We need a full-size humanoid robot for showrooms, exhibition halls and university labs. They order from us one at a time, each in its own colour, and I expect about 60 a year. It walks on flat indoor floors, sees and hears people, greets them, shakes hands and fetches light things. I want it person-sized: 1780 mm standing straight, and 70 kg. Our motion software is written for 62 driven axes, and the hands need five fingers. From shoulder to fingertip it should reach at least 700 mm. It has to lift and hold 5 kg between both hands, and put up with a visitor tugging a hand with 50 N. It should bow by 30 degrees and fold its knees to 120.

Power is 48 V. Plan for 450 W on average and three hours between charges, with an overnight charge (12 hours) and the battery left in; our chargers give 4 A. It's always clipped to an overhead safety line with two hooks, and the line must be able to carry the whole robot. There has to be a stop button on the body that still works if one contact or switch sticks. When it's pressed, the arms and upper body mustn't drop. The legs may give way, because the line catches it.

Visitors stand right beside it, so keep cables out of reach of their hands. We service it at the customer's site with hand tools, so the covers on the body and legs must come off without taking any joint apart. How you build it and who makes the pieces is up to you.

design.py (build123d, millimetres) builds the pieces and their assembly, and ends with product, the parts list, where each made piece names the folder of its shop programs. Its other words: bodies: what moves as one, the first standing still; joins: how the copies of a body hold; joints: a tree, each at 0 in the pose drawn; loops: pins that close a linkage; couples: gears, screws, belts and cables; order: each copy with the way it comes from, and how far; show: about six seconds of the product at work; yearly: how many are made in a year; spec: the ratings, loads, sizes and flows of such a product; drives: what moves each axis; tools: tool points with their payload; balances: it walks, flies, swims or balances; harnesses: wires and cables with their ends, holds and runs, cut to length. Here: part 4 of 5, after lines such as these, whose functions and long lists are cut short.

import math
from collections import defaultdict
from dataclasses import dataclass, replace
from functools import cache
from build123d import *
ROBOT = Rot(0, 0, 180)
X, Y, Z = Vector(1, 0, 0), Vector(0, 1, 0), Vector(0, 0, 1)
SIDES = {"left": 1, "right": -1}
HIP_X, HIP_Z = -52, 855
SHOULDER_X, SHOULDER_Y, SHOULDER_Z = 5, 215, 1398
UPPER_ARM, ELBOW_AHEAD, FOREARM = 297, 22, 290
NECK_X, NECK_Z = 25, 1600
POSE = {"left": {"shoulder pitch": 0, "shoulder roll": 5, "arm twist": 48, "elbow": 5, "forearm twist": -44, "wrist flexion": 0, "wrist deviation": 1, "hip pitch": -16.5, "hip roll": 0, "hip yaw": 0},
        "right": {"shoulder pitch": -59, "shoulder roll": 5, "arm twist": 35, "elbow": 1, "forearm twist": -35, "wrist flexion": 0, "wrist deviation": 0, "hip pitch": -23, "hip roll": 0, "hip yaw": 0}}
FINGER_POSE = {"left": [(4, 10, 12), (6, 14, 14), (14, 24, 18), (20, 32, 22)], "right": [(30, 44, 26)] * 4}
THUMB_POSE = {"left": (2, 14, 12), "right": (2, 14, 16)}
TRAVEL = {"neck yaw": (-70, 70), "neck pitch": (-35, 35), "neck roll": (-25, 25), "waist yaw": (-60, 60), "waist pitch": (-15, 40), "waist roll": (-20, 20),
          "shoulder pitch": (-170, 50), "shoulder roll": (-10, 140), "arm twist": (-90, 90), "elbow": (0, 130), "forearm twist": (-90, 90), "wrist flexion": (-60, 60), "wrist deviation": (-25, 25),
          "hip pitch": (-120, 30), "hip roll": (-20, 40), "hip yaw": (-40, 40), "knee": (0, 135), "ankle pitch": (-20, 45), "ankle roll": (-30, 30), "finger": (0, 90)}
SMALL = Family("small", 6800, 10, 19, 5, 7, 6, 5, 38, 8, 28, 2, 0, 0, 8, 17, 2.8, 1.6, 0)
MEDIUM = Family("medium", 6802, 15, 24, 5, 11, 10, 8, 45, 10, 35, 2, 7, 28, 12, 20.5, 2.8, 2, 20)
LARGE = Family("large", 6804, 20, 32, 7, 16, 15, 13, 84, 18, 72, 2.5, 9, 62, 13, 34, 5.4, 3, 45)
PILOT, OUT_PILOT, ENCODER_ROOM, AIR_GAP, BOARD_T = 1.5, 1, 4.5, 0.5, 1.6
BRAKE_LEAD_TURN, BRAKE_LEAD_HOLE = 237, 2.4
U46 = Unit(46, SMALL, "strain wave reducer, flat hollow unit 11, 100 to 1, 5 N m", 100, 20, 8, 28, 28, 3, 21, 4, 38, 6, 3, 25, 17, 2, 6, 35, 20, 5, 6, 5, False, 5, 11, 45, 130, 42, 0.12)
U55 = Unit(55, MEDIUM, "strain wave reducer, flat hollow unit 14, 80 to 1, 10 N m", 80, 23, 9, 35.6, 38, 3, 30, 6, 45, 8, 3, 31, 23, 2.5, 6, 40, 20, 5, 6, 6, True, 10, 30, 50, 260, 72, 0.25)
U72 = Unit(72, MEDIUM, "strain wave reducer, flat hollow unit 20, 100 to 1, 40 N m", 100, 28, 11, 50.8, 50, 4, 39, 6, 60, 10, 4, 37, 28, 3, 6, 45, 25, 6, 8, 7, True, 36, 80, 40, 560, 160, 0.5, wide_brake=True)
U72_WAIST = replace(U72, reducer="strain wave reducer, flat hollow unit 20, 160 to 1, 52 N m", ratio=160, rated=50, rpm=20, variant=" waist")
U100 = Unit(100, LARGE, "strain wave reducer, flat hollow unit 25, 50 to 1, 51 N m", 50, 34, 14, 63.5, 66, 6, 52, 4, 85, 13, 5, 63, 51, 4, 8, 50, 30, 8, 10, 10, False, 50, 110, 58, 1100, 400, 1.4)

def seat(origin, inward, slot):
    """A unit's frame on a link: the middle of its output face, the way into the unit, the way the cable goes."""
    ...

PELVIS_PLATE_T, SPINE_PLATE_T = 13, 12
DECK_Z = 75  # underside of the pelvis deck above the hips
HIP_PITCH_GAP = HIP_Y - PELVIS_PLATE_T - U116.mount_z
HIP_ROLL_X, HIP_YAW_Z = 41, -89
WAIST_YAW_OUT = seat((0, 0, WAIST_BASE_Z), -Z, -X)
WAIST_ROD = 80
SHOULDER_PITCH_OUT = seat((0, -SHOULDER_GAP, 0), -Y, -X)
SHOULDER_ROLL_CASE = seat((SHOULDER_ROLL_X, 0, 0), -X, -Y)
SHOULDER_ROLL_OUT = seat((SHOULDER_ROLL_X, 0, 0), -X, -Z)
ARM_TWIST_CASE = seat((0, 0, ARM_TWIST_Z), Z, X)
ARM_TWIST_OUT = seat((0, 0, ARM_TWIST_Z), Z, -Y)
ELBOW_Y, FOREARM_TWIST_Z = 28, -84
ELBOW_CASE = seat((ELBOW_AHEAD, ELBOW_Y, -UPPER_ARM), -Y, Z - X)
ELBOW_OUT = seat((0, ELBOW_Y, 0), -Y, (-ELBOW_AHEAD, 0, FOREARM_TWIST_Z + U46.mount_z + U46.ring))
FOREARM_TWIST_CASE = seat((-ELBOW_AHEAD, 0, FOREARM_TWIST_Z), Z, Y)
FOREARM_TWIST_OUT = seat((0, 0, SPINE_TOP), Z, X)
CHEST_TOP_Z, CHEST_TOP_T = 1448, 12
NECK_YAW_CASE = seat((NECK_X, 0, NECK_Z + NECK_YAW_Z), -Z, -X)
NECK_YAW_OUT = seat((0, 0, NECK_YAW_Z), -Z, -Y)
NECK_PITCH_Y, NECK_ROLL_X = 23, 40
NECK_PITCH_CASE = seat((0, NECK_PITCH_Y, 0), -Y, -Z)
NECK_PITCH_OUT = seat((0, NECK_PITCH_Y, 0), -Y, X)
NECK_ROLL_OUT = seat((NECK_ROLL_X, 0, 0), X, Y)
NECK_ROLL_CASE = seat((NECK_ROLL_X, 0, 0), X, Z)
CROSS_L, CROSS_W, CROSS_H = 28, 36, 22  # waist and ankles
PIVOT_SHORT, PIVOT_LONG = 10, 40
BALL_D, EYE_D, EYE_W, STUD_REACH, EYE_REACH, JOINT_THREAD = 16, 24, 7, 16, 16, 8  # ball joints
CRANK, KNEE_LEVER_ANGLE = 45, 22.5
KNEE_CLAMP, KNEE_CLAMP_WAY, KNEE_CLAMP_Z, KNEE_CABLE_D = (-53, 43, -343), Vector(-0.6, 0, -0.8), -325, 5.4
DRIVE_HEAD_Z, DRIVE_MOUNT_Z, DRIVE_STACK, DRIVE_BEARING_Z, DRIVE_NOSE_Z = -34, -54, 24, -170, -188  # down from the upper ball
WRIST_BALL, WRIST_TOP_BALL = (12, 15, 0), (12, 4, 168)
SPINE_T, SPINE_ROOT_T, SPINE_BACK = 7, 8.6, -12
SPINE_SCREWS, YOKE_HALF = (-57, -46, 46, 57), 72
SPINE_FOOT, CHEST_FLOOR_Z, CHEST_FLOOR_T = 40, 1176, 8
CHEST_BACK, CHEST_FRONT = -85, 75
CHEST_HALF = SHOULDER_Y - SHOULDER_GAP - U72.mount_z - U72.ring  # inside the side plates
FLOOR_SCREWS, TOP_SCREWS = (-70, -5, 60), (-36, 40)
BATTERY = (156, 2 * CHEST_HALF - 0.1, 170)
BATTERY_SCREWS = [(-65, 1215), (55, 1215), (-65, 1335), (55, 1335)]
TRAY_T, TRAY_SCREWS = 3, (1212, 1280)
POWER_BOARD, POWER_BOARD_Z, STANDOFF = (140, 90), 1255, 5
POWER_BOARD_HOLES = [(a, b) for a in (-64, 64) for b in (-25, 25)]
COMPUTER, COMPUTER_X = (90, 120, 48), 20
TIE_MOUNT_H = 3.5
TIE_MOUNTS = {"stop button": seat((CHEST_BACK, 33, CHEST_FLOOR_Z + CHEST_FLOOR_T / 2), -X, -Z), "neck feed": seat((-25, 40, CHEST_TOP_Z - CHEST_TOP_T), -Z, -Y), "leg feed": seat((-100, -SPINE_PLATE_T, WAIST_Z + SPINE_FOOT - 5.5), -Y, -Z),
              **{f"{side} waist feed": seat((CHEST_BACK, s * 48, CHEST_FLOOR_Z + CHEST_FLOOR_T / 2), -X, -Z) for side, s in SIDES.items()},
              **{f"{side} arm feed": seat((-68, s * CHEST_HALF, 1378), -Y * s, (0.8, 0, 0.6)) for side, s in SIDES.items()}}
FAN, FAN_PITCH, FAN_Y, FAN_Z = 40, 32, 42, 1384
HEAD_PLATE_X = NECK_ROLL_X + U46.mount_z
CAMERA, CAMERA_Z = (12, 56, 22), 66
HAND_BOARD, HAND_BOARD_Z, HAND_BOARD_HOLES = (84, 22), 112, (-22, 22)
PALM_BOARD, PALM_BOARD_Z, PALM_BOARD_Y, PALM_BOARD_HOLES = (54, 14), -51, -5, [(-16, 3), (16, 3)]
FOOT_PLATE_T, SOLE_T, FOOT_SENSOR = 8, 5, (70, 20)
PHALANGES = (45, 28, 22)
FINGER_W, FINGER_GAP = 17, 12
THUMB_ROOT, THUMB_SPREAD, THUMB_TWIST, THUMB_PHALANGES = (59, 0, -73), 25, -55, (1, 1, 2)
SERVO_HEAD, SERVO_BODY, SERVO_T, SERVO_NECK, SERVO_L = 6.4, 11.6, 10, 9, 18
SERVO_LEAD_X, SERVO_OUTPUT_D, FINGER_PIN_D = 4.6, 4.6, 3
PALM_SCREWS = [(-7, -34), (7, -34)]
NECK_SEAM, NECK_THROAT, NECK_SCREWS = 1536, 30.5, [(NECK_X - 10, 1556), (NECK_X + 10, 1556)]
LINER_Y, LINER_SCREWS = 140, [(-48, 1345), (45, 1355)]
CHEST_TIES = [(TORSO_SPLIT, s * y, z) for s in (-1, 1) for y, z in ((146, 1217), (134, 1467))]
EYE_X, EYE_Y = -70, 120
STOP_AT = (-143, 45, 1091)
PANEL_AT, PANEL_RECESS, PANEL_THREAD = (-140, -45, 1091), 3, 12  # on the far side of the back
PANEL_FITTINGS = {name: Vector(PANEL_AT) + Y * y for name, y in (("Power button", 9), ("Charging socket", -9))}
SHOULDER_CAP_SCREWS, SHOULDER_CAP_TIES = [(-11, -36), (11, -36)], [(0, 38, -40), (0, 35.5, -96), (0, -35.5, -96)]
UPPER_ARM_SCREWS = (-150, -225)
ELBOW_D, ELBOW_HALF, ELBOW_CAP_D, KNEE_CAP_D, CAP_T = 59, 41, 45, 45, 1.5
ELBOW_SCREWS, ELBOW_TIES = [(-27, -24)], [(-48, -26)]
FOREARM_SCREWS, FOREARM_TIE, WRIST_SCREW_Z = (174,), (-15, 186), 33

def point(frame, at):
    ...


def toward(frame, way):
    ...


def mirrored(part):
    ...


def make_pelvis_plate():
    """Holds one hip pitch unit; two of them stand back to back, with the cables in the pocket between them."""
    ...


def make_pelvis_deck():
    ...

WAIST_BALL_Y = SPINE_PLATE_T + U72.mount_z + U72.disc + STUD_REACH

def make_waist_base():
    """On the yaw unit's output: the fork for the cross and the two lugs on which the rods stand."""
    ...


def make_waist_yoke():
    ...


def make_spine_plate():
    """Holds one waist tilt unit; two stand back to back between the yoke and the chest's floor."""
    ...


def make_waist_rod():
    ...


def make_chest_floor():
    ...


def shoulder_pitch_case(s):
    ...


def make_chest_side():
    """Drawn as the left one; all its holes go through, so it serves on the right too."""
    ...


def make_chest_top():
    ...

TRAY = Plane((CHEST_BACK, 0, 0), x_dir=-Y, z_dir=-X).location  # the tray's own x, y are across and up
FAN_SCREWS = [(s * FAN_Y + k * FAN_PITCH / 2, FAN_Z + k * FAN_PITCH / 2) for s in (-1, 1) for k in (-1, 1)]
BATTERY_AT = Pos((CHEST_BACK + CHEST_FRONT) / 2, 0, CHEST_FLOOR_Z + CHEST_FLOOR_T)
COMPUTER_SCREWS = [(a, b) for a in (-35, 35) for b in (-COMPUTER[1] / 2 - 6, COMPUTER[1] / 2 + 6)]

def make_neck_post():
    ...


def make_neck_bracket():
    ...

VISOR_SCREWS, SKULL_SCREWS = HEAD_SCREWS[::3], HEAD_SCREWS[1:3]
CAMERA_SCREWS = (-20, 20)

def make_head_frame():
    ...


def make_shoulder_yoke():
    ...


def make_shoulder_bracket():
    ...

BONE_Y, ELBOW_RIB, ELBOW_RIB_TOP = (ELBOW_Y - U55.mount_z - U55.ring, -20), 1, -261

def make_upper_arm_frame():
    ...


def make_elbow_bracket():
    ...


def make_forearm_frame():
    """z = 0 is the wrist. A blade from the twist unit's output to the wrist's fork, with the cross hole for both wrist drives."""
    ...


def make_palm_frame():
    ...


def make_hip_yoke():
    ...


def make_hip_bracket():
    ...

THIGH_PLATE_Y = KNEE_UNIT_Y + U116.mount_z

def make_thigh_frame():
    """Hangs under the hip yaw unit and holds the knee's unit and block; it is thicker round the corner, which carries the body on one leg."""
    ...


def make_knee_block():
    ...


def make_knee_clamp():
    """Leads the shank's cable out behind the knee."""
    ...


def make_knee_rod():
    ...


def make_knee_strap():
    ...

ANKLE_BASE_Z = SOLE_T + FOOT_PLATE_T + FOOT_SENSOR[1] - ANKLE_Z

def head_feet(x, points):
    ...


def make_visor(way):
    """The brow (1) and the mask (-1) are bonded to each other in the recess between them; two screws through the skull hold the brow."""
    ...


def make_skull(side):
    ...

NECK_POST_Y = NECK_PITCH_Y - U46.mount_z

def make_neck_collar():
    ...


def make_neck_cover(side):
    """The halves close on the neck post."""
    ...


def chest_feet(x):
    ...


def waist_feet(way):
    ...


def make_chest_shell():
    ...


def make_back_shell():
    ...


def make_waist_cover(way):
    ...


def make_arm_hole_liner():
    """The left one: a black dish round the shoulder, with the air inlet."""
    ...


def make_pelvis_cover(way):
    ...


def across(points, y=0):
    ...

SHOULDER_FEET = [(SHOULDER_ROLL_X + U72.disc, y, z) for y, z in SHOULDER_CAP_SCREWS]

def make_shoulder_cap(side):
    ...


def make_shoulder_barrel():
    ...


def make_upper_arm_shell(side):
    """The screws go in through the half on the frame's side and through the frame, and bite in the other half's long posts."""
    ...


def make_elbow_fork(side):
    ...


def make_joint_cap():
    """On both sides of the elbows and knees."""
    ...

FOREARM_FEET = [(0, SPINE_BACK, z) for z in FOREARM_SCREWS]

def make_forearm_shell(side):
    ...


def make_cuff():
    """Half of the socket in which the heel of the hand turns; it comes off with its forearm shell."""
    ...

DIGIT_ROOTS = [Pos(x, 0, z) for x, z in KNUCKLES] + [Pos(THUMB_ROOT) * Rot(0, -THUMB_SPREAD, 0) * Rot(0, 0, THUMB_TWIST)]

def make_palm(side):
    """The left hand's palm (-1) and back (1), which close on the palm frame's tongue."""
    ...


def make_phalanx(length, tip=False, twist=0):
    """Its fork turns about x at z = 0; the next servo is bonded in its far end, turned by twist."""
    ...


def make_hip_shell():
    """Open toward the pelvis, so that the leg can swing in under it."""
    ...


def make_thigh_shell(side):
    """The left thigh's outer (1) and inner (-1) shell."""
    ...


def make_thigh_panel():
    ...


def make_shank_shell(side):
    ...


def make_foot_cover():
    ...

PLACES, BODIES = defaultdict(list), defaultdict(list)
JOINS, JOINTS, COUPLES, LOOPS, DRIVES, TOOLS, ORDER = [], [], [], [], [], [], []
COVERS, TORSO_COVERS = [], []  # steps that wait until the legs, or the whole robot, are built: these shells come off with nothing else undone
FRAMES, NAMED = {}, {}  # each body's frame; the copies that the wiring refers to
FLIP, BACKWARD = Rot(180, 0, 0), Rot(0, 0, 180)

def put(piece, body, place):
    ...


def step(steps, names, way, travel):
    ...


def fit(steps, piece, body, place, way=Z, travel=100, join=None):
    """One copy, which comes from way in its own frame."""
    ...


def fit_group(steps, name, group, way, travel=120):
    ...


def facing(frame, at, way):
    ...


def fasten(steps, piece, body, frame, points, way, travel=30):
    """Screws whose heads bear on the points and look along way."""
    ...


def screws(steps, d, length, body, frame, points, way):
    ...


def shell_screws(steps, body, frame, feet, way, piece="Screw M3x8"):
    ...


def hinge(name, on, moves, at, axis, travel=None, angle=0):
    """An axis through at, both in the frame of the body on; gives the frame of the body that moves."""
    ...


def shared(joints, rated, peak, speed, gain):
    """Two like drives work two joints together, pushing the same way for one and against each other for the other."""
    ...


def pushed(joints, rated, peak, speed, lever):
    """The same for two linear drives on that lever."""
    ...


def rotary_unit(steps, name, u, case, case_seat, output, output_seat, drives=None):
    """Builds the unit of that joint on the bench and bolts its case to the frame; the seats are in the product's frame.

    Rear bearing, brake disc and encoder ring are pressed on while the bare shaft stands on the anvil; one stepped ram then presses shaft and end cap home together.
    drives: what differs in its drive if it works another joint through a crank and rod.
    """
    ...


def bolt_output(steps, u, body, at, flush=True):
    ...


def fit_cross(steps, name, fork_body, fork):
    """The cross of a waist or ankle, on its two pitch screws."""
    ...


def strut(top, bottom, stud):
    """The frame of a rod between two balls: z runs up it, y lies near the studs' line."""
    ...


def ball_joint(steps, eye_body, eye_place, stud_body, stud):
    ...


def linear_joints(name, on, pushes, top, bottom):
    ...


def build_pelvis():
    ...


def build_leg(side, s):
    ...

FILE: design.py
def build_waist():
    base = FRAMES["waist base"]
    NAMED["waist base"] = fit(ORDER, "Waist base", "waist base", base)
    bolt_output(ORDER, U100, "waist base", base * WAIST_YAW_OUT)
    hinge("waist pitch", "waist base", "waist cross", (0, 0, 0), Y, "waist pitch")
    chest, spine = hinge("waist roll", "waist cross", "chest", (0, 0, 0), X, "waist roll"), []
    fit_cross(ORDER, "waist cross", "waist base", NAMED["waist base"])
    NAMED["waist yoke"] = fit(spine, "Waist yoke", "chest", chest)
    for side, s in SIDES.items():
        crank, half, turn = f"{side} waist crank", [], Rot(0, 0, 90 - 90 * s)
        out = hinge(crank, "chest", crank, (0, 0, WAIST_ROD), Y) * seat((0, s * (SPINE_PLATE_T + U72.mount_z), 0), -Y * s, X)
        fit(half, "Spine plate", "chest", chest * turn)
        rotary_unit(half, crank, U72_WAIST, "chest", chest * seat((0, s * (SPINE_PLATE_T + U72.mount_z), WAIST_ROD), -Y * s, -X), crank, out,
                    shared(("waist pitch", "waist roll")[::s], U72_WAIST.rated, U72_WAIST.peak, 6 * U72_WAIST.rpm, 1 if s > 0 else WAIST_BALL_Y / CRANK))
        fit(half, "Waist crank", crank, out, -Z)
        bolt_output(half, U72, crank, out)
        fit_group(spine, f"{side} spine half", half, toward(chest, Y * s))
    screws(spine, 5, 20, "chest", chest, [(x, s * SPINE_PLATE_T / 2, SPINE_FOOT - 10) for x in SPINE_SCREWS for s in (-1, 1)], -Z)
    NAMED["chest floor"] = fit(spine, "Chest floor", "chest", ROBOT)
    screws(spine, 5, 12, "chest", ROBOT, [(HIP_X + x, s * SPINE_PLATE_T / 2, CHEST_FLOOR_Z + CHEST_FLOOR_T - 5.2) for x in SPINE_SCREWS for s in (-1, 1)], Z)
    fit_group(ORDER, "spine", spine, Z)
    fasten(ORDER, "Shoulder screw 8x40", "chest", chest, [(PIVOT_LONG - CROSS_L / 2 - 1, 0, 0)], X, 60)
    for side, s in SIDES.items():
        rod, link, stud = f"{side} waist rod", [], toward(chest, Y * s)
        low, high = (chest * Pos(CRANK, s * WAIST_BALL_Y, z) for z in (0, WAIST_ROD))
        fit(link, "Waist rod", rod, low * Pos(0, 0, EYE_REACH))
        ball_joint(link, rod, high, f"{side} waist crank", stud)
        ball_joint(link, rod, low * FLIP, "waist base", stud)
        fit_group(ORDER, rod, link, stud, 40)
        JOINTS.append({"name": rod, "type": "ball", "on": f"{side} waist crank", "moves": rod, "at": high.position, "axis": Z})
        LOOPS.append({"between": [rod, "waist base"], "type": "ball", "at": low.position, "axis": Z})
    FRAMES["chest"] = ROBOT


POWER_BOARD_AT = ROBOT * TRAY * Pos(0, POWER_BOARD_Z, TRAY_T + STANDOFF)


def build_chest():
    outside, top, tray = CHEST_HALF + U72.ring, [], ROBOT * TRAY
    NAMED["battery"] = fit(ORDER, "Battery", "chest", ROBOT * BATTERY_AT, X, 200)
    NAMED["computer"] = fit(ORDER, "Computer", "chest", computer := ROBOT * BATTERY_AT * Pos(COMPUTER_X, 0, BATTERY[2]))
    screws(ORDER, 4, 10, "chest", computer, [(*p, 3) for p in COMPUTER_SCREWS], Z)
    for side, s in SIDES.items():
        yoke, wall = hinge(f"{side} shoulder pitch", "chest", f"{side} shoulder yoke", (SHOULDER_X, s * SHOULDER_Y, SHOULDER_Z), Y, "shoulder pitch", POSE[side]["shoulder pitch"]), []
        NAMED[f"{side} chest side"] = fit(wall, "Chest side", "chest", ROBOT * Pos(0, (s - 1) * (CHEST_HALF + U72.ring / 2), 0))
        rotary_unit(wall, f"{side} shoulder pitch", U72, "chest", ROBOT * shoulder_pitch_case(s), f"{side} shoulder yoke", yoke * Rot(0, 0, 90 - 90 * s) * SHOULDER_PITCH_OUT)
        fit_group(ORDER, f"{side} chest side", wall, toward(ROBOT, Y * s))
        screws(ORDER, 4, 16, "chest", ROBOT, across([(x, CHEST_FLOOR_Z + CHEST_FLOOR_T / 2) for x in FLOOR_SCREWS] + BATTERY_SCREWS, s * outside), Y * s)
    post = hinge("neck yaw", "chest", "neck post", (NECK_X, 0, NECK_Z), Z, "neck yaw")
    NAMED["chest top"] = fit(top, "Chest top", "chest", ROBOT)
    rotary_unit(top, "neck yaw", U46, "chest", ROBOT * NECK_YAW_CASE, "neck post", post * NECK_YAW_OUT)
    NAMED["neck post"] = fit(top, "Neck post", "neck post", post)
    bolt_output(top, U46, "neck post", post * NECK_YAW_OUT, False)
    fit(top, "Neck collar", "chest", ROBOT, Z, 200)
    fasten(top, "Shell screw medium", "chest", ROBOT, [(NECK_X, s * 50, CHEST_TOP_Z - U46.ring) for s in (-1, 1)], -Z)
    fit_group(ORDER, "chest top", top, Z)
    for s in (-1, 1):
        screws(ORDER, 4, 16, "chest", ROBOT, [(x, s * outside, CHEST_TOP_Z - CHEST_TOP_T / 2) for x in TOP_SCREWS], Y * s)
    NAMED["tray"] = fit(ORDER, "Board tray", "chest", tray)
    screws(ORDER, 3, 8, "chest", tray, [(s * (CHEST_HALF + U72.ring / 2), z, TRAY_T) for s in (-1, 1) for z in TRAY_SCREWS], Z)
    fasten(ORDER, "Board spacer", "chest", tray, [(a, POWER_BOARD_Z + b, TRAY_T) for a, b in POWER_BOARD_HOLES], Z)
    NAMED["power board"] = fit(ORDER, "Power board", "chest", POWER_BOARD_AT)
    screws(ORDER, 3, 10, "chest", POWER_BOARD_AT, [(*p, BOARD_T) for p in POWER_BOARD_HOLES], Z)
    NAMED["fans"] = [fit(ORDER, "Fan", "chest", tray * Pos(s * FAN_Y, FAN_Z, TRAY_T)) for s in (-1, 1)]
    screws(ORDER, 3, 14, "chest", tray, [(*p, TRAY_T + 10) for p in FAN_SCREWS], Z)
    for name, place in TIE_MOUNTS.items():
        on = {"neck feed": "chest top", "leg feed": "waist yoke", "left arm feed": "left chest side", "right arm feed": "right chest side"}.get(name, "chest floor")
        NAMED[f"{name} mount"] = fit(ORDER, "Cable tie mount", "chest", ROBOT * place, Z, 10, (NAMED[on], "glue"))
    step(ORDER, [put("Lifting eye", "chest", ROBOT * seat((EYE_X, s * EYE_Y, CHEST_TOP_Z - CHEST_TOP_T / 2), -X, Y)) for s in (-1, 1)], toward(ROBOT, -X), 30)
    rear, button = [], facing(ROBOT, STOP_AT, -X)
    fit(rear, "Waist cover rear", "chest", ROBOT)
    NAMED["stop button"] = fit(rear, "Emergency stop button", "chest", button)
    fit(rear, "Stop button nut", "chest", button * Pos(0, 0, -11), -Z, 30)
    for piece, at in PANEL_FITTINGS.items():
        NAMED[piece] = fit(rear, piece, "chest", facing(ROBOT, at, -X))
        fit(rear, "Panel nut", "chest", facing(ROBOT, at, -X) * Pos(0, 0, PANEL_RECESS - 11), -Z, 30)
    fit_group(TORSO_COVERS, "rear waist cover", rear, toward(ROBOT, -X), 150)
    for piece, way in (("Waist cover front", X), ("Chest shell", X), ("Back shell", -X)):
        fit(TORSO_COVERS, piece, "chest", ROBOT, way, 150)
    shell_screws(TORSO_COVERS, "chest", ROBOT, waist_feet(1), X)
    shell_screws(TORSO_COVERS, "chest", ROBOT, chest_feet(CHEST_BACK) + waist_feet(-1), -X)
    shell_screws(TORSO_COVERS, "chest", ROBOT, CHEST_TIES, -X, "Shell screw")
    for side, s in SIDES.items():
        fit(ORDER, f"Arm hole liner {side}", "chest", ROBOT, Y * s)
        shell_screws(ORDER, "chest", ROBOT, across(LINER_SCREWS, s * outside), Y * s)


def build_head():
    bracket = hinge("neck pitch", "neck post", "neck bracket", (0, 0, 0), Y, "neck pitch")
    head, bench, face = hinge("neck roll", "neck bracket", "head", (0, 0, 0), X, "neck roll"), [], HEAD_PLATE_X + U46.ring
    rotary_unit(ORDER, "neck pitch", U46, "neck post", FRAMES["neck post"] * NECK_PITCH_CASE, "neck bracket", bracket * NECK_PITCH_OUT)
    NAMED["head"] = fit(bench, "Head frame", "head", head)
    NAMED["camera"] = fit(bench, "Camera", "head", head * Pos(face, 0, CAMERA_Z), X)
    screws(bench, 3, 10, "head", head, [(HEAD_PLATE_X, y, CAMERA_Z) for y in CAMERA_SCREWS], -X)
    rotary_unit(bench, "neck roll", U46, "head", head * NECK_ROLL_CASE, "neck bracket", bracket * NECK_ROLL_OUT)
    JOINTS[-1]["axis"] = -JOINTS[-1]["axis"]  # this unit's case rides on the link that it turns
    NAMED["neck bracket"] = fit(bench, "Neck bracket", "neck bracket", bracket, -X)
    bolt_output(bench, U46, "neck bracket", bracket * NECK_ROLL_OUT)
    fit_group(ORDER, "head", bench, toward(bracket, Y), 60)
    bolt_output(ORDER, U46, "neck bracket", bracket * NECK_PITCH_OUT)
    for side, s in SIDES.items():
        fit(ORDER, f"Neck cover {side} half", "neck post", ROBOT, Y * s)
    shell_screws(ORDER, "neck post", ROBOT, across(NECK_SCREWS, NECK_POST_Y - U46.ring), -Y, "Shell screw 19")
    for side, s in SIDES.items():
        fit(ORDER, f"Skull {side} half", "head", ROBOT, Y * s)
    fasten(ORDER, "Shell screw medium", "head", head, [(face, y, z) for y, z in SKULL_SCREWS], X)
    visor = []
    fit(visor, "Lower visor", "head", ROBOT, -Z, 30, (fit(visor, "Upper visor", "head", ROBOT), "glue"))
    fit_group(ORDER, "visor", visor, toward(ROBOT, X))
    shell_screws(ORDER, "head", ROBOT, head_feet(HEAD_PLATE_X, VISOR_SCREWS), -X, "Shell screw 19")


def finger_joint(steps, name, on, holder, root, angle, piece, torque):
    """A servo bonded in holder, and the phalanx that is pinned to its output."""
    at = FRAMES[on] * root
    JOINTS.append({"name": name, "type": "hinge", "on": on, "moves": name, "at": at.position, "axis": toward(at, -X), "range": [t - angle for t in TRAVEL["finger"]]})
    frame = FRAMES[name] = at * Rot(-angle, 0, 0)
    case, output = put("Finger servo case", on, at), put("Finger servo output", name, facing(frame, (-SERVO_HEAD / 2 - 0.4, 0, 0), X))
    step(steps, [case, output], toward(at, -Z), 30)
    phalanx = fit(steps, piece, name, frame, -Z, 30)
    pin = fit(steps, "Finger pin", name, facing(frame, (-FINGER_W / 2 + 0.5, 0, 0), X), -Z, 12, (phalanx, "press"))
    JOINS.extend([[case, holder, "glue"], [pin, output, "press"]])
    DRIVES.append({"joint": name, "by": [case, output], "rated": torque, "peak": 2 * torque, "speed": 180, "brake": True})  # no brake, but a worm that locks itself
    NAMED[name] = {"case": case, "at": at}
    return phalanx


def build_hand(steps, side, s):
    """The hand's frame has its back toward +y; the thumb is toward +x on the left and -x on the right."""
    hand, bench = f"{side} hand", []
    frame = FRAMES[hand]
    shell = frame * Rot(0, 0, 90 - 90 * s)
    inner = fit(bench, f"Palm {side}", hand, shell)
    board = frame * Plane((0, PALM_BOARD_Y, PALM_BOARD_Z), x_dir=-X, z_dir=Y).location
    NAMED[f"{side} palm board"] = {"board": fit(bench, "Palm board", hand, board), "at": board}
    fasten(bench, "Palm board screw", hand, board, [(*p, BOARD_T) for p in PALM_BOARD_HOLES], Z)
    digits = [("thumb", DIGIT_ROOTS[4], THUMB_POSE[side], THUMB_PHALANGES)] + [(n, r, p, (0, 1, 2)) for n, r, p in zip(("index", "middle", "ring", "little"), DIGIT_ROOTS, FINGER_POSE[side])]
    for digit, root, angles, sizes in digits[::s]:
        if s < 0:
            flip = lambda v: Vector(-v.X, v.Y, v.Z)
            root = seat(flip(root.position), flip(toward(root, Z)), -flip(toward(root, X)))
        on, holder = hand, inner
        for k, (angle, size) in enumerate(zip(angles, sizes)):
            name = f"{side} {digit} {k + 1}"
            holder = finger_joint(bench, name, on, holder, root, angle, PHALANX_NAMES[size], 0.5)
            on, root = name, Pos(0, 0, -PHALANGES[size])
    fit_group(steps, hand, bench, toward(frame, -Y), 40)
    fit(steps, f"Hand back {side}", hand, shell, Y * s, 40)
    shell_screws(steps, hand, frame, across(PALM_SCREWS, -2), -Y, "Shell screw medium")
    TOOLS.append({"on": inner, "at": point(frame, (0, -14, -60)), "payload_kg": 2.5})


PHALANX_NAMES = ("Finger base segment", "Finger middle segment", "Finger tip")


def build_arm(side, s):
    pose, turn = POSE[side], Rot(0, 0, 90 - 90 * s)  # the right shoulder and wrist are the left ones turned round
    yoke, shoulder, upper, elbow, forearm, block, hand = (f"{side} {n}" for n in ("shoulder yoke", "shoulder", "upper arm", "elbow link", "forearm", "wrist block", "hand"))
    at_yoke = FRAMES[yoke] * turn
    at_shoulder = hinge(f"{side} shoulder roll", yoke, shoulder, (0, 0, 0), X * s, "shoulder roll", pose["shoulder roll"]) * turn
    at_upper = hinge(f"{side} arm twist", shoulder, upper, (0, 0, 0), Z * s, "arm twist", pose["arm twist"])
    at_elbow = hinge(f"{side} elbow", upper, elbow, (ELBOW_AHEAD, 0, -UPPER_ARM), -Y, "elbow", pose["elbow"])
    at_wrist = FRAMES[forearm] = hinge(f"{side} forearm twist", elbow, forearm, (-ELBOW_AHEAD, 0, -FOREARM), Z * s, "forearm twist", pose["forearm twist"]) * turn
    at_block = hinge(f"{side} wrist flexion", forearm, block, (0, 0, 0), -X, "wrist flexion", pose["wrist flexion"])
    at_hand = hinge(f"{side} wrist deviation", block, hand, (0, 0, 0), -Y * s, "wrist deviation", pose["wrist deviation"])
    NAMED[yoke] = fit(ORDER, "Shoulder yoke", yoke, at_yoke, Y)
    bolt_output(ORDER, U72, yoke, at_yoke * SHOULDER_PITCH_OUT)
    rotary_unit(ORDER, f"{side} shoulder roll", U72, yoke, at_yoke * SHOULDER_ROLL_CASE, shoulder, at_shoulder * SHOULDER_ROLL_OUT)
    fit(ORDER, "Shoulder barrel", yoke, at_yoke, X, 90, (f"Housing 72-{len(PLACES['Housing 72'])}", "glue"))

    arm = []
    NAMED[shoulder] = fit(arm, "Shoulder bracket", shoulder, at_shoulder)
    rotary_unit(arm, f"{side} arm twist", U55, shoulder, at_shoulder * ARM_TWIST_CASE, upper, at_upper * ARM_TWIST_OUT)
    NAMED[upper] = fit(arm, "Upper arm frame", upper, at_upper, -Z, 30)
    bolt_output(arm, U55, upper, at_upper * ARM_TWIST_OUT, False)
    rotary_unit(arm, f"{side} elbow", U55, upper, at_upper * ELBOW_CASE, elbow, at_elbow * ELBOW_OUT)
    for piece, k in (("Upper arm shell left half", 1), ("Upper arm shell right half", -1)):
        fit(arm, piece, upper, at_upper, Y * k, 70)
    shell_screws(arm, upper, at_upper, [(0, BONE_Y[0], z) for z in UPPER_ARM_SCREWS], -Y, "Shell screw 19")

    link = []
    NAMED[elbow] = fit(link, "Elbow bracket", elbow, at_elbow)
    rotary_unit(link, f"{side} forearm twist", U46, elbow, at_elbow * FOREARM_TWIST_CASE, forearm, at_wrist * FOREARM_TWIST_OUT)
    fit_group(arm, elbow, link, toward(at_elbow, Y), 80)
    bolt_output(arm, U55, elbow, at_elbow * ELBOW_OUT)
    for piece, k in (("Elbow fork left half", 1), ("Elbow fork right half", -1)):
        fork = fit(arm, piece, elbow, at_elbow, Y * k, 50)
        fit(arm, "Joint cap", elbow, facing(at_elbow, (0, k * (ELBOW_HALF - 1), 0), Y * k), Z, 10, (fork, "glue"))
    shell_screws(arm, elbow, at_elbow, across(ELBOW_SCREWS, ELBOW_Y + U55.disc), Y)
    shell_screws(arm, elbow, at_elbow, across(ELBOW_TIES), -Y, "Shell screw")

    NAMED[forearm] = fit(arm, "Forearm frame", forearm, at_wrist, -Z, 30)
    bolt_output(arm, U46, forearm, at_wrist * FOREARM_TWIST_OUT, False)
    board = at_wrist * Plane((0, SPINE_BACK, HAND_BOARD_Z), x_dir=Z, z_dir=-Y).location
    NAMED[f"{side} hand board"] = {"board": fit(arm, "Hand controller board", forearm, board, Z, 30), "at": board}
    screws(arm, 2, 6, forearm, board, [(x, 0, BOARD_T) for x in HAND_BOARD_HOLES], Z)
    cube = fit(arm, "Wrist block", block, at_block, -Z, 20)
    fit(arm, "Wrist pin", block, at_block * Rot(0, 90, 0), Z, 25, (cube, "glue"))
    NAMED[hand] = fit(arm, "Palm frame", hand, at_hand, -Z, 20)
    fit(arm, "Wrist dowel", hand, facing(at_hand, (0, -11, 0), Y), -Z, 30, (NAMED[hand], "press"))
    for which, k in (("front", s), ("rear", -s)):
        name, stud = f"{side} wrist {which} drive", toward(at_wrist, X * k)
        top, bottom = point(at_wrist, (k * WRIST_TOP_BALL[0], *WRIST_TOP_BALL[1:])), point(at_hand, (k * WRIST_BALL[0], *WRIST_BALL[1:]))
        at = strut(top, bottom, toward(at_wrist, X)) * Rot(0, 0, 90)
        parts = [put("Wrist drive case", name, at), put("Wrist drive rod", f"{name} rod", at * Pos(0, 0, -(top - bottom).length)),
                 put("Wrist drive ball stud", forearm, facing(Location(), top, stud)), put("Wrist drive ball stud", hand, facing(Location(), bottom, toward(at_hand, X * k)))]
        step(arm, parts, stud, 30)
        linear_joints(name, forearm, hand, top, bottom)
        DRIVES.append({"by": parts[:2], "brake": True, **pushed((f"{side} wrist flexion", f"{side} wrist deviation")[::k], 150, 330, 60, WRIST_BALL[k > 0])})  # no brake, but a screw that locks itself
        NAMED[name] = {"case": parts[0], "at": at, "side": k}
    build_hand(arm, side, s)
    for piece, k in (("Forearm shell outer", 1), ("Forearm shell inner", -1)):
        half = []
        fit(half, "Cuff half", forearm, at_wrist * Rot(0, 0, 90 - 90 * k), -Z, 20, (fit(half, piece, forearm, at_wrist), "glue"))
        fit_group(arm, f"{side} {piece.lower()}", half, toward(at_wrist, Y * k), 40)
    shell_screws(arm, forearm, at_wrist, FOREARM_FEET, -Y)
    shell_screws(arm, forearm, at_wrist, across([FOREARM_TIE]), -Y, "Shell screw")
    shell_screws(arm, forearm, at_wrist, [(0, -4.5, WRIST_SCREW_Z)], -Y, "Shell screw 19")
    fit_group(ORDER, f"{side} arm", arm, toward(at_shoulder, X))
    bolt_output(ORDER, U72, shoulder, at_shoulder * SHOULDER_ROLL_OUT)
    for piece, k in (("Shoulder cap front", 1), ("Shoulder cap rear", -1)):
        fit(ORDER, piece, shoulder, at_shoulder, X * k)
    shell_screws(ORDER, shoulder, at_shoulder, SHOULDER_FEET, X)
    shell_screws(ORDER, shoulder, at_shoulder, SHOULDER_CAP_TIES, -X, "Shell screw")

def copies(piece, shape):
    return [place * shape for place in PLACES[piece]]


build_pelvis()
for name, sign in SIDES.items():
    build_leg(name, sign)
ORDER += COVERS
build_waist()
build_chest()
build_head()
for name, sign in SIDES.items():
    build_arm(name, sign)
ORDER += TORSO_COVERS

ARM_ASIDE = {"left shoulder roll": 70}
for joint in (j for j in JOINTS if "range" in j):
    side, _, axis = joint["name"].partition(" ")
    if joint["name"] == "left shoulder roll":
        joint["after"] = {"left shoulder pitch": -60}
    elif side in ("left", "waist") and axis != "shoulder pitch":
        joint["after"] = dict(ARM_ASIDE)
    if axis in ("hip roll", "hip yaw"):
        joint["after"] = {**ARM_ASIDE, f"{'right' if side == 'left' else 'left'} hip roll": 30}

# Rails: battery 48 V, 9.4 A mean and 30 A for seconds, through the 30 A fuse of the power board. The power button switches its output, and it is charged in place with 4 A.
#   LOGIC 48 V, 3 A fuse, on with the battery: computer, motion controller (3.3 V) and both fans (12 V, 0.2 A).
#   +48V behind two switches in series, each held on through one contact of the stop button: every driver. Without it the brakes close;
#     the ankles have none, so a stopped robot hangs on its tether.
#     Slow fuses, with mean and peak current: legs 12 A (5, 20), each arm 3 A (1.5, 6), each waist crank 3 A (1, 5), neck 1.5 A (0.5, 2).
#   +12V, 2 A, from each hand controller: two wrist drives and fifteen finger servos on serial buses.
# Chains of supply and CAN, from socket to socket through the hollow shafts:
#   legs: waist yaw (inertial unit), both hip pitches, then hip roll, hip yaw, knee, both ankle drives with their load cells, and the foot sensor;
#   arms: shoulder pitch, shoulder roll, arm twist, elbow, forearm twist, hand controller;
#   body: each waist crank; neck yaw, pitch and roll, camera; computer. The camera's video lead is left out
# Each driver reads its two encoder rings with chips on its underside, and has the leads of its motor and brake soldered in.
HARNESSES = []
BUS = (("+48V", "red"), ("GND", "black"), ("CANH", "yellow"), ("CANL", "green"))
SERVO_BUS = (("+12V", "red"), ("GND", "black"), ("FINGERS", "white"))
WIDE_PINS = (1, 4, 3, 6)  # of the bus on a Micro-Fit plug; 2 and 5 double the supply
SENSOR_PLUG = "PicoBlade 4"  # rated 125 V; the full battery stands at 54.6
PLUG_L = {"small": 2, "medium": 2, "large": 8}


def harness(name, after, ends, runs, wires, holds=None):
    """The two CAN wires are twisted together from plug to plug, 20 mm a turn, also under a braid."""
    if any(net.endswith(("CANH", "BODYH")) for net, *_ in wires):
        runs = [run if isinstance(run, dict) else {"via": run, "cover": "twisted"} for run in runs]
    HARNESSES.append({"name": name, "after": after, "ends": ends, "holds": holds or {}, "runs": runs, "wires": wires})


def cut(name):
    """The free length of a run; left and right are alike."""
    return CUT_LENGTHS.get(name.removeprefix("left ").removeprefix("right "), 0)


def led(frame, *points):
    return [point(frame, p) for p in points]


def socket(unit, ref, early=False):
    """A socket that faces a cable tube, or that other pieces will hide, is plugged as soon as its board is in."""
    board = NAMED[unit]["board"]
    return {"board": board, "ref": ref, "fitted_in_place": True, **({"after": board} if early or ref == "J2" and "unit" in NAMED[unit] else {})}


def terminal(copy, frame, at, out, row, by="lead", **more):
    return {"on": copy, "by": by, "at": point(frame, at), "out": toward(frame, out), "row": toward(frame, row), **more}


def hold(frame, at, along, **by):
    return {**by, "at": point(frame, at), "along": toward(frame, along)}


def bus_wires(family, amps, pins=(1, 2, 3, 4), can=None, fuse=None):
    """can and fuse: the bus and the fused rail of the power board from which a chain starts."""
    nets = [f"{fuse}>+48V", "GND", f"{can}H>CANH", f"{can}L>CANL"] if can else [net for net, _ in BUS]
    if family is LARGE:
        return [[nets[k], f"a.{pin}", f"b.{pin}", f"AWG{20 if k < 2 else 26} flex {BUS[k][1]}", amps / 2 if k < 2 else 0.05] for k, pin in ((0, 1), (0, 2), (1, 4), (1, 5), (2, 3), (3, 6))]
    return [[nets[k], f"a.{pins[k]}", f"b.{k + 1}", f"AWG{24 if k < 2 and family is MEDIUM else 28} flex {BUS[k][1]}", amps if k < 2 else 0.05] for k in range(4)]


def before(unit, way=1, by=4):
    """A point in front of the plug in a unit's outward socket."""
    u = NAMED[unit]["unit"]
    return led(NAMED[unit]["at"], (way * (u.family.mouth + PLUG_L[u.family.name] + by), 0, u.board_z + u.family.wire_z))


def through(unit, turned=True):
    """From a unit's inward socket down its tube, and round into the slot of the frame on its output."""
    u = NAMED[unit]["unit"]
    start = (0, 6, u.board_z + 4.5) if u.family is LARGE else (-3.5, 0, u.board_z + u.family.wire_z - 0.8)
    return led(NAMED[unit]["at"], start, (0, 0, u.board_z - 5), (0, 0, 4)) + led(NAMED[unit]["out"], (u.disc, 0, -u.disc / 2) if turned else (0, 0, -u.disc - 2))


def link(name, after, a, b, points, wires):
    """A harness from plug to plug; a hold may stand among its points."""
    run, holds = ["a", cut(name)], {}
    for p in points:
        if isinstance(p, dict):
            holds["tie"] = p
        run += ["tie", cut(f"{name} beyond its tie")] if isinstance(p, dict) else [p]
    harness(name, after, {"a": a, "b": b}, [[*run, "b"]], wires, holds)


def wire_unit(name):
    unit = NAMED[name]
    u, at, board = unit["unit"], unit["at"], unit["board"]
    f = u.family
    pads = lambda ref, out: {"board": board, "ref": ref, "out": toward(at, out)}
    size, amps = {"small": (26, 1.2), "medium": (22, 5.5), "large": (16, 14)}[f.name]  # at rated torque; the drivers allow the peak for a few seconds only
    ends = {"a": pads("J4", Z if u.roomy else -Z), "b": terminal(unit["stator"], at, (0, -u.lead_r, unit["windings"]), Z, X, pitch=f.lead_pitch)}
    harness(f"{name} motor", board, ends, [["a", cut(f"motor {u.od}"), *led(at, (0, -u.lead_r, u.board_z + 2)) * u.roomy, "b"]],
            [[net, f"a.{k}", f"b.{k}", f"AWG{size} PTFE {colour}", amps] for k, (net, colour) in enumerate(zip("UVW", ("brown", "black", "grey")), 1)])
    if unit["brake"]:
        notch = at * Rot(0, 0, BRAKE_LEAD_TURN)
        start, out, heights = ((f.brake_lead_r, 0, u.floor_z + f.brake_l), Z, (3.5,)) if u.wide_brake else ((f.brake_d / 2 - 3.6, 0, u.floor_z + 3.2), X, (3.5, -2))
        ends = {"a": pads("J5", Z), "b": terminal(unit["brake"], notch, start, out, Y, pitch=0.8)}
        harness(f"{name} brake", board, ends, [["a", cut(f"brake {u.brake_size.name}"), *led(notch, *((f.brake_lead_r, 0, u.board_z + z) for z in heights)), "b"]],
                [[net, f"a.{k}", f"b.{k}", "AWG28 PTFE blue", 0.1] for k, net in ((1, "+48V"), (2, "BRAKE"))])


def wire_chest():
    board = NAMED["power board"]
    power = lambda ref: {"board": board, "ref": ref, "keyed": "label"}
    tie = lambda name, d=2: hold(ROBOT * TIE_MOUNTS[name], (0, 0, TIE_MOUNT_H + d / 2 + 0.2), X, tie=NAMED[f"{name} mount"])
    last = NAMED["right arm feed mount"]
    harness("battery", board, {"a": terminal(NAMED["battery"], ROBOT, (-52, 0, BATTERY_AT.position.Z + BATTERY[2]), Z, Y, pitch=5), "b": power("J1")},
            [["a", cut("battery"), *led(ROBOT, (-56, 0, 1374), (-80, 0, 1386), (-103, -4, 1366), (-101, -22, 1335)), "b"]], [["GND", "a.1", "b.1", "AWG14 silicone black", 9.4], ["PACK", "a.2", "b.2", "AWG14 silicone red", 9.4]])
    harness("computer", board, {"a": power("J8"), "b": terminal(NAMED["computer"], ROBOT, (-30, -45, 1370), -X, Y, "JST PH 4")}, [["a", cut("computer"), *led(ROBOT, (-99, -48, 1325), (-93, -72, 1358), (-74, -68, 1370), (-48, -46, 1370)), "b"]],
            [[net, f"a.{k}", f"b.{k}", f"AWG24 {colour}", 1.2 if k < 3 else 0.05] for k, (net, (_, colour)) in enumerate(zip(("LOGIC", "GND", "BODYH", "BODYL"), BUS), 1)])
    for fan, ref, y, name in zip(NAMED["fans"], ("J10", "J11"), (32, -32), ("fan 1", "fan 2")):
        harness(name, fan, {"a": power(ref), "b": terminal(fan, ROBOT, (CHEST_BACK - TRAY_T - 3, y, FAN_Z - FAN / 2), -Z, Y)}, [["a", cut(name), "b"]], [[net, f"a.{k}", f"b.{k}", f"AWG28 {colour}", 0.1] for k, (net, colour) in enumerate(SERVO_BUS[:2], 1)])
    link("stop button", last, power("J9"), terminal(NAMED["stop button"], ROBOT, Vector(STOP_AT) + X * 24, X, Y, "solder", pitch=2.5), [tie("stop button", 2.6), *led(ROBOT, (-112, 62, 1145), (-102, 60, 1110), (-106, 46, 1093))],
            [[net, f"a.{k}", f"b.{k}", "AWG26 orange", 0.01] for k, net in enumerate(("STOP_A", "ARMED", "STOP_B", "ARMED"), 1)])
    for (piece, at), y, plug, nets, size, amps in zip(PANEL_FITTINGS.items(), (-64, -80), ("JST PH 2", "XT30"), (("WAKE", "WAKE_RETURN"), ("CHARGE", "CHARGE_RETURN")), (26, 20), (0.01, 4)):
        link(piece.lower(), last, terminal(NAMED["battery"], ROBOT * BATTERY_AT, (-BATTERY[0] / 2, y, 10), -X, Y, plug), terminal(NAMED[piece], ROBOT, at + X * 16, X, Y, "solder", pitch=4),
             led(ROBOT, (-106, y, 1180), (-104, y - 4, 1130), (-106, at.Y - 10, 1096)), [[net, f"a.{k}", f"b.{k}", f"AWG{size} {colour}", amps] for k, (net, colour) in enumerate(zip(nets, ("red", "black")), 1)])
    for (side, s), arm, waist in zip(SIDES.items(), ("J3", "J4"), ("J6", "J7")):
        link(f"{side} arm feed", last, power(arm), socket(f"{side} shoulder pitch", "J1"),
             [*led(ROBOT, (-97, s * 64, 1320), (-92, s * 86, 1358)), tie(f"{side} arm feed"), *led(ROBOT, (-36, s * 97, SHOULDER_Z))], bus_wires(MEDIUM, 1.5, can="ARMS", fuse=f"RAIL_{arm}"))
        link(f"{side} waist feed", last, power(waist), socket(f"{side} waist crank", "J1", True),
             [tie(f"{side} waist feed"), *led(ROBOT, (-105, s * 38, 1158), (-126, s * 18, 1138), (-119, s * 3.5, 1126), (-95, s * 3, 1126))], bus_wires(MEDIUM, 1, can="BODY", fuse=f"RAIL_{waist}"))
    link("neck feed", last, power("J5"), socket("neck yaw", "J1"),
         [*led(ROBOT, (-99, 50, 1328), (-94, 71, 1364), (-75, 74, 1398), (-32, 62, 1427)), tie("neck feed"), *led(ROBOT, (-25, 12, 1431), (-14, 0, 1434)), *before("neck yaw")], bus_wires(SMALL, 0.5, can="BODY", fuse="RAIL_J5"))
    harness("leg feed", last, {"a": power("J2"), "b": socket("waist yaw", "J2")},
            [["a", cut("leg feed"), *led(ROBOT, (-99, -27, 1180), (-100, -22, 1120)), "tie", cut("waist loop"), *led(ROBOT, (-102, -12, 1050), (-88, -2, 1026), (-66, 0, 1020)), *through("waist yaw")[-2::-1], "b"]],
            bus_wires(LARGE, 5, can="LEGS", fuse="RAIL_J2"), {"tie": tie("leg feed", 4.6)})


def wire_head():
    link("neck pitch feed", "@neck pitch unit", socket("neck yaw", "J2"), socket("neck pitch", "J1"), through("neck yaw", False) + before("neck pitch", by=34) + before("neck pitch"), bus_wires(SMALL, 0.4))
    link("neck roll feed", "@head", socket("neck pitch", "J2"), socket("neck roll", "J2"),
         through("neck pitch") + led(FRAMES["neck bracket"], (NECK_ROLL_X - 10, NECK_PITCH_Y + 3, 0), (NECK_ROLL_X - 3, NECK_PITCH_Y - 4, 0)) + through("neck roll")[::-1], bus_wires(SMALL, 0.3))
    head, face = FRAMES["head"], HEAD_PLATE_X + U46.ring
    link("camera", "@head", socket("neck roll", "J1"), terminal(NAMED["camera"], head, (face + 5, 0, CAMERA_Z - CAMERA[2] / 2), -Z, Y, SENSOR_PLUG), [], bus_wires(SMALL, 0.1))


def wire_pelvis():
    frame, top = FRAMES["pelvis"], DECK_Z + U100.ring
    link("hip feed", "@pelvis deck", socket("waist yaw", "J1"), socket("left hip pitch", "J1", True), led(frame, (-54, 0, 73), (-64, 0, 55), (-64, 0, 20), (-54, 4, 2)), bus_wires(LARGE, 4.6))
    link("hip bridge", "@right pelvis half", socket("left hip pitch", "J3", True), socket("right hip pitch", "J1", True), led(frame, (51, 7, 0), (59, 0, 0), (51, -7, 0)), bus_wires(LARGE, 2.3))
    link("inertial unit", NAMED["inertial unit"], socket("waist yaw", "J3"), terminal(NAMED["inertial unit"], frame, (68, 16, top + 7), -Y, X, SENSOR_PLUG), led(frame, (52, 0, DECK_Z + 2), (61, -2, top + 1), (68, 5, top + 7)), bus_wires(SMALL, 0.05, pins=WIDE_PINS))


def wire_leg(side, s):
    pitch, roll, yaw, knee, outer, inner = (f"{side} {n}" for n in ("hip pitch", "hip roll", "hip yaw", "knee crank", "ankle outer drive", "ankle inner drive"))
    turn = Rot(0, 0, 90 - 90 * s)
    yoke, hip, thigh, shank, foot = (FRAMES[f"{side} {n}"] for n in ("hip yoke", "hip", "thigh", "shank", "foot"))
    link(f"{roll} feed", f"@{roll} unit", socket(pitch, "J2"), socket(roll, "J1"), through(pitch) + led(yoke * turn, (-30, 5 - HIP_PITCH_GAP, 0)) + before(roll), bus_wires(LARGE, 1.9))
    link(f"{yaw} feed", f"@{side} thigh", socket(roll, "J2"), socket(yaw, "J2"), through(roll) + led(NAMED[roll]["out"], (72, 0, -5)) + led(NAMED[yaw]["out"], (34, 0, -5)) + through(yaw)[::-1], bus_wires(LARGE, 1.6))
    link(f"{side} knee feed", f"@{knee} unit", socket(yaw, "J1"), socket(knee, "J1"), led(thigh * turn, (0, THIGH_PLATE_Y + 3, HIP_YAW_Z - U100.mount_z - 10)), bus_wires(LARGE, 1.4))
    handed = lambda frame, *points: led(frame, *[(x, s * y, z) for x, y, z in points])
    ends = {"knee": socket(knee, "J3"), "outer": socket(outer, "J1"), "inner": socket(inner, "J1"), "foot": terminal(NAMED[f"{side} foot sensor"], foot, (FOOT_SENSOR[0] / 2, 0, ANKLE_BASE_Z - 8), X, Y)}
    holds = {"clamp": hold(thigh, (KNEE_CLAMP[0], s * KNEE_CLAMP[1], KNEE_CLAMP[2]), KNEE_CLAMP_WAY, by=NAMED[f"{side} knee clamp"]),
             "shin": hold(shank, (31, s * 17, -128), -Z, tie=NAMED[f"{side} shank"]), "calf": hold(shank, (36, s * 15.5, -210), -Z, tie=NAMED[f"{side} shank"]),
             "ankle": hold(shank, (20, s * 15.5, -290), -Z, tie=NAMED[f"{side} shank"])}
    runs = [["knee", cut("knee tail"), *handed(thigh, (-8, 61, -286), (-32, 58, -300), (-41, 45, -325)), "clamp"],
            {"via": ["clamp", cut("knee loop"), *handed(shank, (-88, 46, -35), (-76, 46, -95), (-36, 44, -112), (4, 42, -92), (29, 24, -106)), "shin"], "cover": "braid"},
            ["shin", cut("outer ankle drive"), *handed(shank, (35, 24, -150)), "outer"], ["shin", cut("inner ankle drive"), *handed(shank, (27, 17, -141), (14, 8, -140), (15, -12, -140), (32, -24, -146)), "inner"],
            ["shin", cut("shin"), "calf", cut("shin"), "ankle"], {"via": ["ankle", cut("ankle loop"), *handed(shank, (24, 12, -335), (24, 8, -368)), *handed(foot, (44, 4, 0), (51, 0, -38)), "foot"], "cover": "braid"}]
    wires = [[net, f"knee.{pin + k}", f"{drive}.{n}", f"AWG24 flex {colour}", 0.6] for k, drive in enumerate(("outer", "inner")) for n, pin, (net, colour) in zip((1, 2), WIDE_PINS, BUS)]
    for n, (pin, (net, colour)) in enumerate(zip(WIDE_PINS, BUS), 1):
        pairs = [(f"knee.{pin}", "foot")] if n < 3 else [(f"knee.{pin}", "inner"), (f"knee.{pin}", "outer"), (f"outer.{n}", "foot")]
        wires += [[net, start, f"{end}.{n}", f"AWG28 flex {colour}", 0.05] for start, end in pairs]
    harness(f"{side} shank", f"@{inner}", ends, runs, wires, holds)
    for drive in (outer, inner):
        cell, top = NAMED[drive]["cell"], NAMED[drive]["top"]
        harness(f"{drive} load cell", cell, {"a": socket(drive, "J2"), "b": terminal(cell, top, (10, 0, DRIVE_HEAD_Z + 8), X, Y, SENSOR_PLUG)},
                [["a", cut("load cell"), *led(top, (8, 0, DRIVE_MOUNT_Z + 7.3), (26, 0, DRIVE_MOUNT_Z + 7.5), (30.5, 0, DRIVE_MOUNT_Z + 14), (24, 0, DRIVE_HEAD_Z + 6)), "b"]], bus_wires(SMALL, 0.01))


def wire_arm(side, s):
    pitch, roll, twist, elbow, wrist = (f"{side} {n}" for n in ("shoulder pitch", "shoulder roll", "arm twist", "elbow", "forearm twist"))
    upper, forearm, hand, controller = FRAMES[f"{side} upper arm"], FRAMES[f"{side} forearm"], FRAMES[f"{side} hand"], f"{side} hand board"
    link(f"{roll} feed", f"@{roll} unit", socket(pitch, "J2"), socket(roll, "J1"), through(pitch) + led(NAMED[pitch]["out"], (19, 0, -9)) + before(roll), bus_wires(MEDIUM, 1.3))
    link(f"{twist} feed", f"@{side} arm", socket(roll, "J2"), socket(twist, "J1"), through(roll) + led(NAMED[roll]["out"], (42, 0, -4)) + before(twist), bus_wires(MEDIUM, 1.1))
    harness(f"{elbow} feed", f"@{elbow} unit", {"a": socket(twist, "J2"), "b": socket(elbow, "J1")},
            [["a", cut("arm twist loop"), *through(twist, False), *led(upper, (-9, -6, -150)), "tie", cut("elbow feed"), *led(upper, (-10, -17, -240)), *before(elbow, by=12), "b"]], bus_wires(MEDIUM, 1),
            {"tie": hold(upper, (-9, BONE_Y[1] + 1.5, -195), -Z, tie=NAMED[f"{side} upper arm"])})
    link(f"{wrist} feed", f"@{side} elbow link", socket(elbow, "J2"), socket(wrist, "J1"), through(elbow) + led(NAMED[elbow]["out"], (38, 0, -3)), bus_wires(SMALL, 0.8))
    link(f"{side} hand feed", NAMED[controller]["board"], socket(wrist, "J2"), socket(controller, "J1"), through(wrist, False) + led(forearm, (-6, -4, 189), (-7.5, -13, 175)), bus_wires(SMALL, 0.6))
    near, far = sorted((NAMED[f"{side} wrist {which} drive"] for which in ("front", "rear")), key=lambda drive: -drive["side"])
    ends = {"a": socket(controller, "J3"), **{name: terminal(drive["case"], forearm, (drive["side"] * WRIST_TOP_BALL[0], -1.4, 157), Z, X) for name, drive in (("near", near), ("far", far))}}
    harness(f"{side} wrist drives", NAMED[f"{side} wrist rear drive"]["case"], ends,
            [["a", cut("near wrist drive"), *led(forearm, (9, -14, 165), (12, -6, 167)), "near"], ["a", cut("far wrist drive"), *led(forearm, (2, -18, 164), (-8, -18, 166), (-13, -7, 168)), "far"]],
            [[net, f"a.{k + first}", f"{end}.{k}", f"AWG30 flex {colour}", 0.3 if k < 3 else 0.01] for end, first in (("near", 0), ("far", 3)) for k, (net, colour) in enumerate((*SERVO_BUS[:2], ("WRIST", "white")), 1)])

    def servo_link(name, length, after, a, b, points, size=32, amps=0.2):
        harness(name, after, {"a": a, "b": b}, [["a", cut(length), *points, "b"]], [[net, f"a.{k}", f"b.{k}", f"AWG{size} flex black", amps if k < 3 else 0.01] for k, (net, _) in enumerate(SERVO_BUS, 1)])

    palm_board = f"{side} palm board"
    servo_link(f"{side} palm feed", "palm feed", f"@{side} hand", socket(controller, "J2"), socket(palm_board, "J1", True), led(forearm, (-5, -15, 52), (-10, -9, 34), (-11, -5, 22)) + led(hand, (-12, -1, 0), (-3, -4.6, -22), (0, -4.6, -38), (1, -2, -46)), 28, 0.9)
    for digit, k in zip(("thumb", "index", "middle", "ring", "little"), range(5)[::s]):
        servos = [NAMED[f"{side} {digit} {n}"] for n in (1, 2, 3)]
        top = lambda servo: terminal(servo["case"], servo["at"], (SERVO_LEAD_X, 0, SERVO_L), Z, Y, "solder", pitch=0.7)
        servo_link(f"{side} {digit} 1", f"{digit} {side}", servos[0]["case"], socket(palm_board, f"J{k + 2}"), top(servos[0]), [])
        for n, (a, b) in enumerate(zip(servos, servos[1:]), 2):
            servo_link(f"{side} {digit} {n}", f"phalanx {(a['at'].position - b['at'].position).length:.0f}", b["case"], terminal(a["case"], a["at"], (SERVO_LEAD_X, 0, SERVO_NECK), -Z, Y, pitch=0.7), top(b), [])


CUT_LENGTHS = {
    "motor 100": 11.3, "motor 55": 17, "motor 46": 11, "hip feed": 110, "hip bridge": 43, "inertial unit": 45, "battery": 145, "computer": 145,
    "fan 1": 70, "fan 2": 70, "leg feed": 145, "waist loop": 205, "neck pitch feed": 165, "neck roll feed": 175, "camera": 33, "hip roll feed": 160,
    "hip yaw feed": 315, "knee feed": 37, "knee tail": 105, "knee loop": 260, "outer ankle drive": 50, "inner ankle drive": 105, "shin": 84, "ankle loop": 182,
    "shoulder roll feed": 125, "arm twist feed": 140, "arm twist loop": 165, "elbow feed": 110, "forearm twist feed": 120, "hand feed": 109, "near wrist drive": 33, "far wrist drive": 50,
    "palm feed": 135, "thumb left": 40, "phalanx 28": 19, "index left": 28, "phalanx 45": 36, "middle left": 24, "ring left": 16, "little left": 8,
    "motor 116": 34, "brake large": 38, "motor 72": 37, "brake medium": 24, "stop button": 32, "stop button beyond its tie": 135, "arm feed": 100, "arm feed beyond its tie": 60,
    "waist feed": 32, "waist feed beyond its tie": 140, "neck feed": 195, "neck feed beyond its tie": 70, "thumb right": 33, "index right": 20, "middle right": 18, "ring right": 15,
    "little right": 14, "power button": 170, "charging socket": 165, "load cell": 70, "brake wide": 18,
}
for name in [n for n, entry in NAMED.items() if isinstance(entry, dict) and "stator" in entry]:
    wire_unit(name)
wire_pelvis()
wire_chest()
wire_head()
for name, sign in SIDES.items():
    wire_leg(name, sign)
    wire_arm(name, sign)

if __name__ == "__main__":
    assembly = Compound(children=[
        *copies("Skull left half", make_skull(1)),  # Skull left half
        *copies("Skull right half", make_skull(-1)),  # Skull right half
        *copies("Chest shell", make_chest_shell()),  # Chest shell
        *copies("Back shell", make_back_shell()),  # Back shell
        *copies("Shoulder cap front", make_shoulder_cap(1)),  # Shoulder cap front
        *copies("Shoulder cap rear", make_shoulder_cap(-1)),  # Shoulder cap rear
        *copies("Upper arm shell left half", make_upper_arm_shell(1)),  # Upper arm shell left half
        *copies("Upper arm shell right half", make_upper_arm_shell(-1)),  # Upper arm shell right half
        *copies("Elbow fork left half", make_elbow_fork(1)),  # Elbow fork left half
        *copies("Elbow fork right half", make_elbow_fork(-1)),  # Elbow fork right half
        *copies("Forearm shell outer", make_forearm_shell(1)),  # Forearm shell outer
        *copies("Forearm shell inner", make_forearm_shell(-1)),  # Forearm shell inner
        *copies("Hip shell", make_hip_shell()),  # Hip shell
        *copies("Thigh shell outer left", make_thigh_shell(1)),  # Thigh shell outer left
        *copies("Thigh shell inner left", make_thigh_shell(-1)),  # Thigh shell inner left
        *copies("Thigh panel left", make_thigh_panel()),  # Thigh panel left
        *copies("Thigh shell outer right", mirrored(make_thigh_shell(1))),  # Thigh shell outer right
        *copies("Thigh shell inner right", mirrored(make_thigh_shell(-1))),  # Thigh shell inner right
        *copies("Thigh panel right", mirrored(make_thigh_panel())),  # Thigh panel right
        *copies("Shank shell left half", make_shank_shell(1)),  # Shank shell left half
        *copies("Shank shell right half", make_shank_shell(-1)),  # Shank shell right half
        *copies("Upper visor", make_visor(1)),  # Upper visor
        *copies("Lower visor", make_visor(-1)),  # Lower visor
        *copies("Neck collar", make_neck_collar()),  # Neck collar
        *copies("Neck cover left half", make_neck_cover(1)),  # Neck cover left half
        *copies("Neck cover right half", make_neck_cover(-1)),  # Neck cover right half
        *copies("Arm hole liner left", make_arm_hole_liner()),  # Arm hole liner left
        *copies("Arm hole liner right", mirrored(make_arm_hole_liner())),  # Arm hole liner right
        *copies("Waist cover front", make_waist_cover(1)),  # Waist cover front
        *copies("Waist cover rear", make_waist_cover(-1)),  # Waist cover rear
        *copies("Pelvis cover front", make_pelvis_cover(1)),  # Pelvis cover front
        *copies("Pelvis cover rear", make_pelvis_cover(-1)),  # Pelvis cover rear
        *copies("Shoulder barrel", make_shoulder_barrel()),  # Shoulder barrel
        *copies("Cuff half", make_cuff()),  # Cuff half
        *copies("Palm left", make_palm(-1)),  # Palm left
        *copies("Hand back left", make_palm(1)),  # Hand back left
        *copies("Palm right", mirrored(make_palm(-1))),  # Palm right
        *copies("Hand back right", mirrored(make_palm(1))),  # Hand back right
        *copies("Finger base segment", make_phalanx(PHALANGES[0])),  # Finger base segment
        *copies("Finger middle segment", make_phalanx(PHALANGES[1])),  # Finger middle segment
        *copies("Finger tip", make_phalanx(PHALANGES[2], True)),  # Finger tip
        *copies("Foot cover", make_foot_cover()),  # Foot cover
        *copies("Knee cable clamp", make_knee_clamp()),  # Knee cable clamp
        *copies("Joint cap", make_joint_cap()),  # Joint cap
        *copies("Pelvis plate", make_pelvis_plate()),  # Pelvis plate
        *copies("Pelvis deck", make_pelvis_deck()),  # Pelvis deck
        *copies("Waist base", make_waist_base()),  # Waist base
        *copies("Waist yoke", make_waist_yoke()),  # Waist yoke
        *copies("Spine plate", make_spine_plate()),  # Spine plate
        *copies("Waist rod", make_waist_rod()),  # Waist rod
        *copies("Chest floor", make_chest_floor()),  # Chest floor
        *copies("Chest side", make_chest_side()),  # Chest side
        *copies("Chest top", make_chest_top()),  # Chest top
        *copies("Neck post", make_neck_post()),  # Neck post
        *copies("Neck bracket", make_neck_bracket()),  # Neck bracket
        *copies("Head frame", make_head_frame()),  # Head frame
        *copies("Shoulder yoke", make_shoulder_yoke()),  # Shoulder yoke
        *copies("Shoulder bracket", make_shoulder_bracket()),  # Shoulder bracket
        *copies("Upper arm frame", make_upper_arm_frame()),  # Upper arm frame
        *copies("Elbow bracket", make_elbow_bracket()),  # Elbow bracket
        *copies("Forearm frame", make_forearm_frame()),  # Forearm frame
        *copies("Palm frame", make_palm_frame()),  # Palm frame
        *copies("Hip yoke", make_hip_yoke()),  # Hip yoke
        *copies("Hip bracket", make_hip_bracket()),  # Hip bracket
        *copies("Thigh frame", make_thigh_frame()),  # Thigh frame
        *copies("Knee block", make_knee_block()),  # Knee block
        *copies("Knee strap", make_knee_strap()),  # Knee strap
        *copies("Knee rod", make_knee_rod()),  # Knee rod
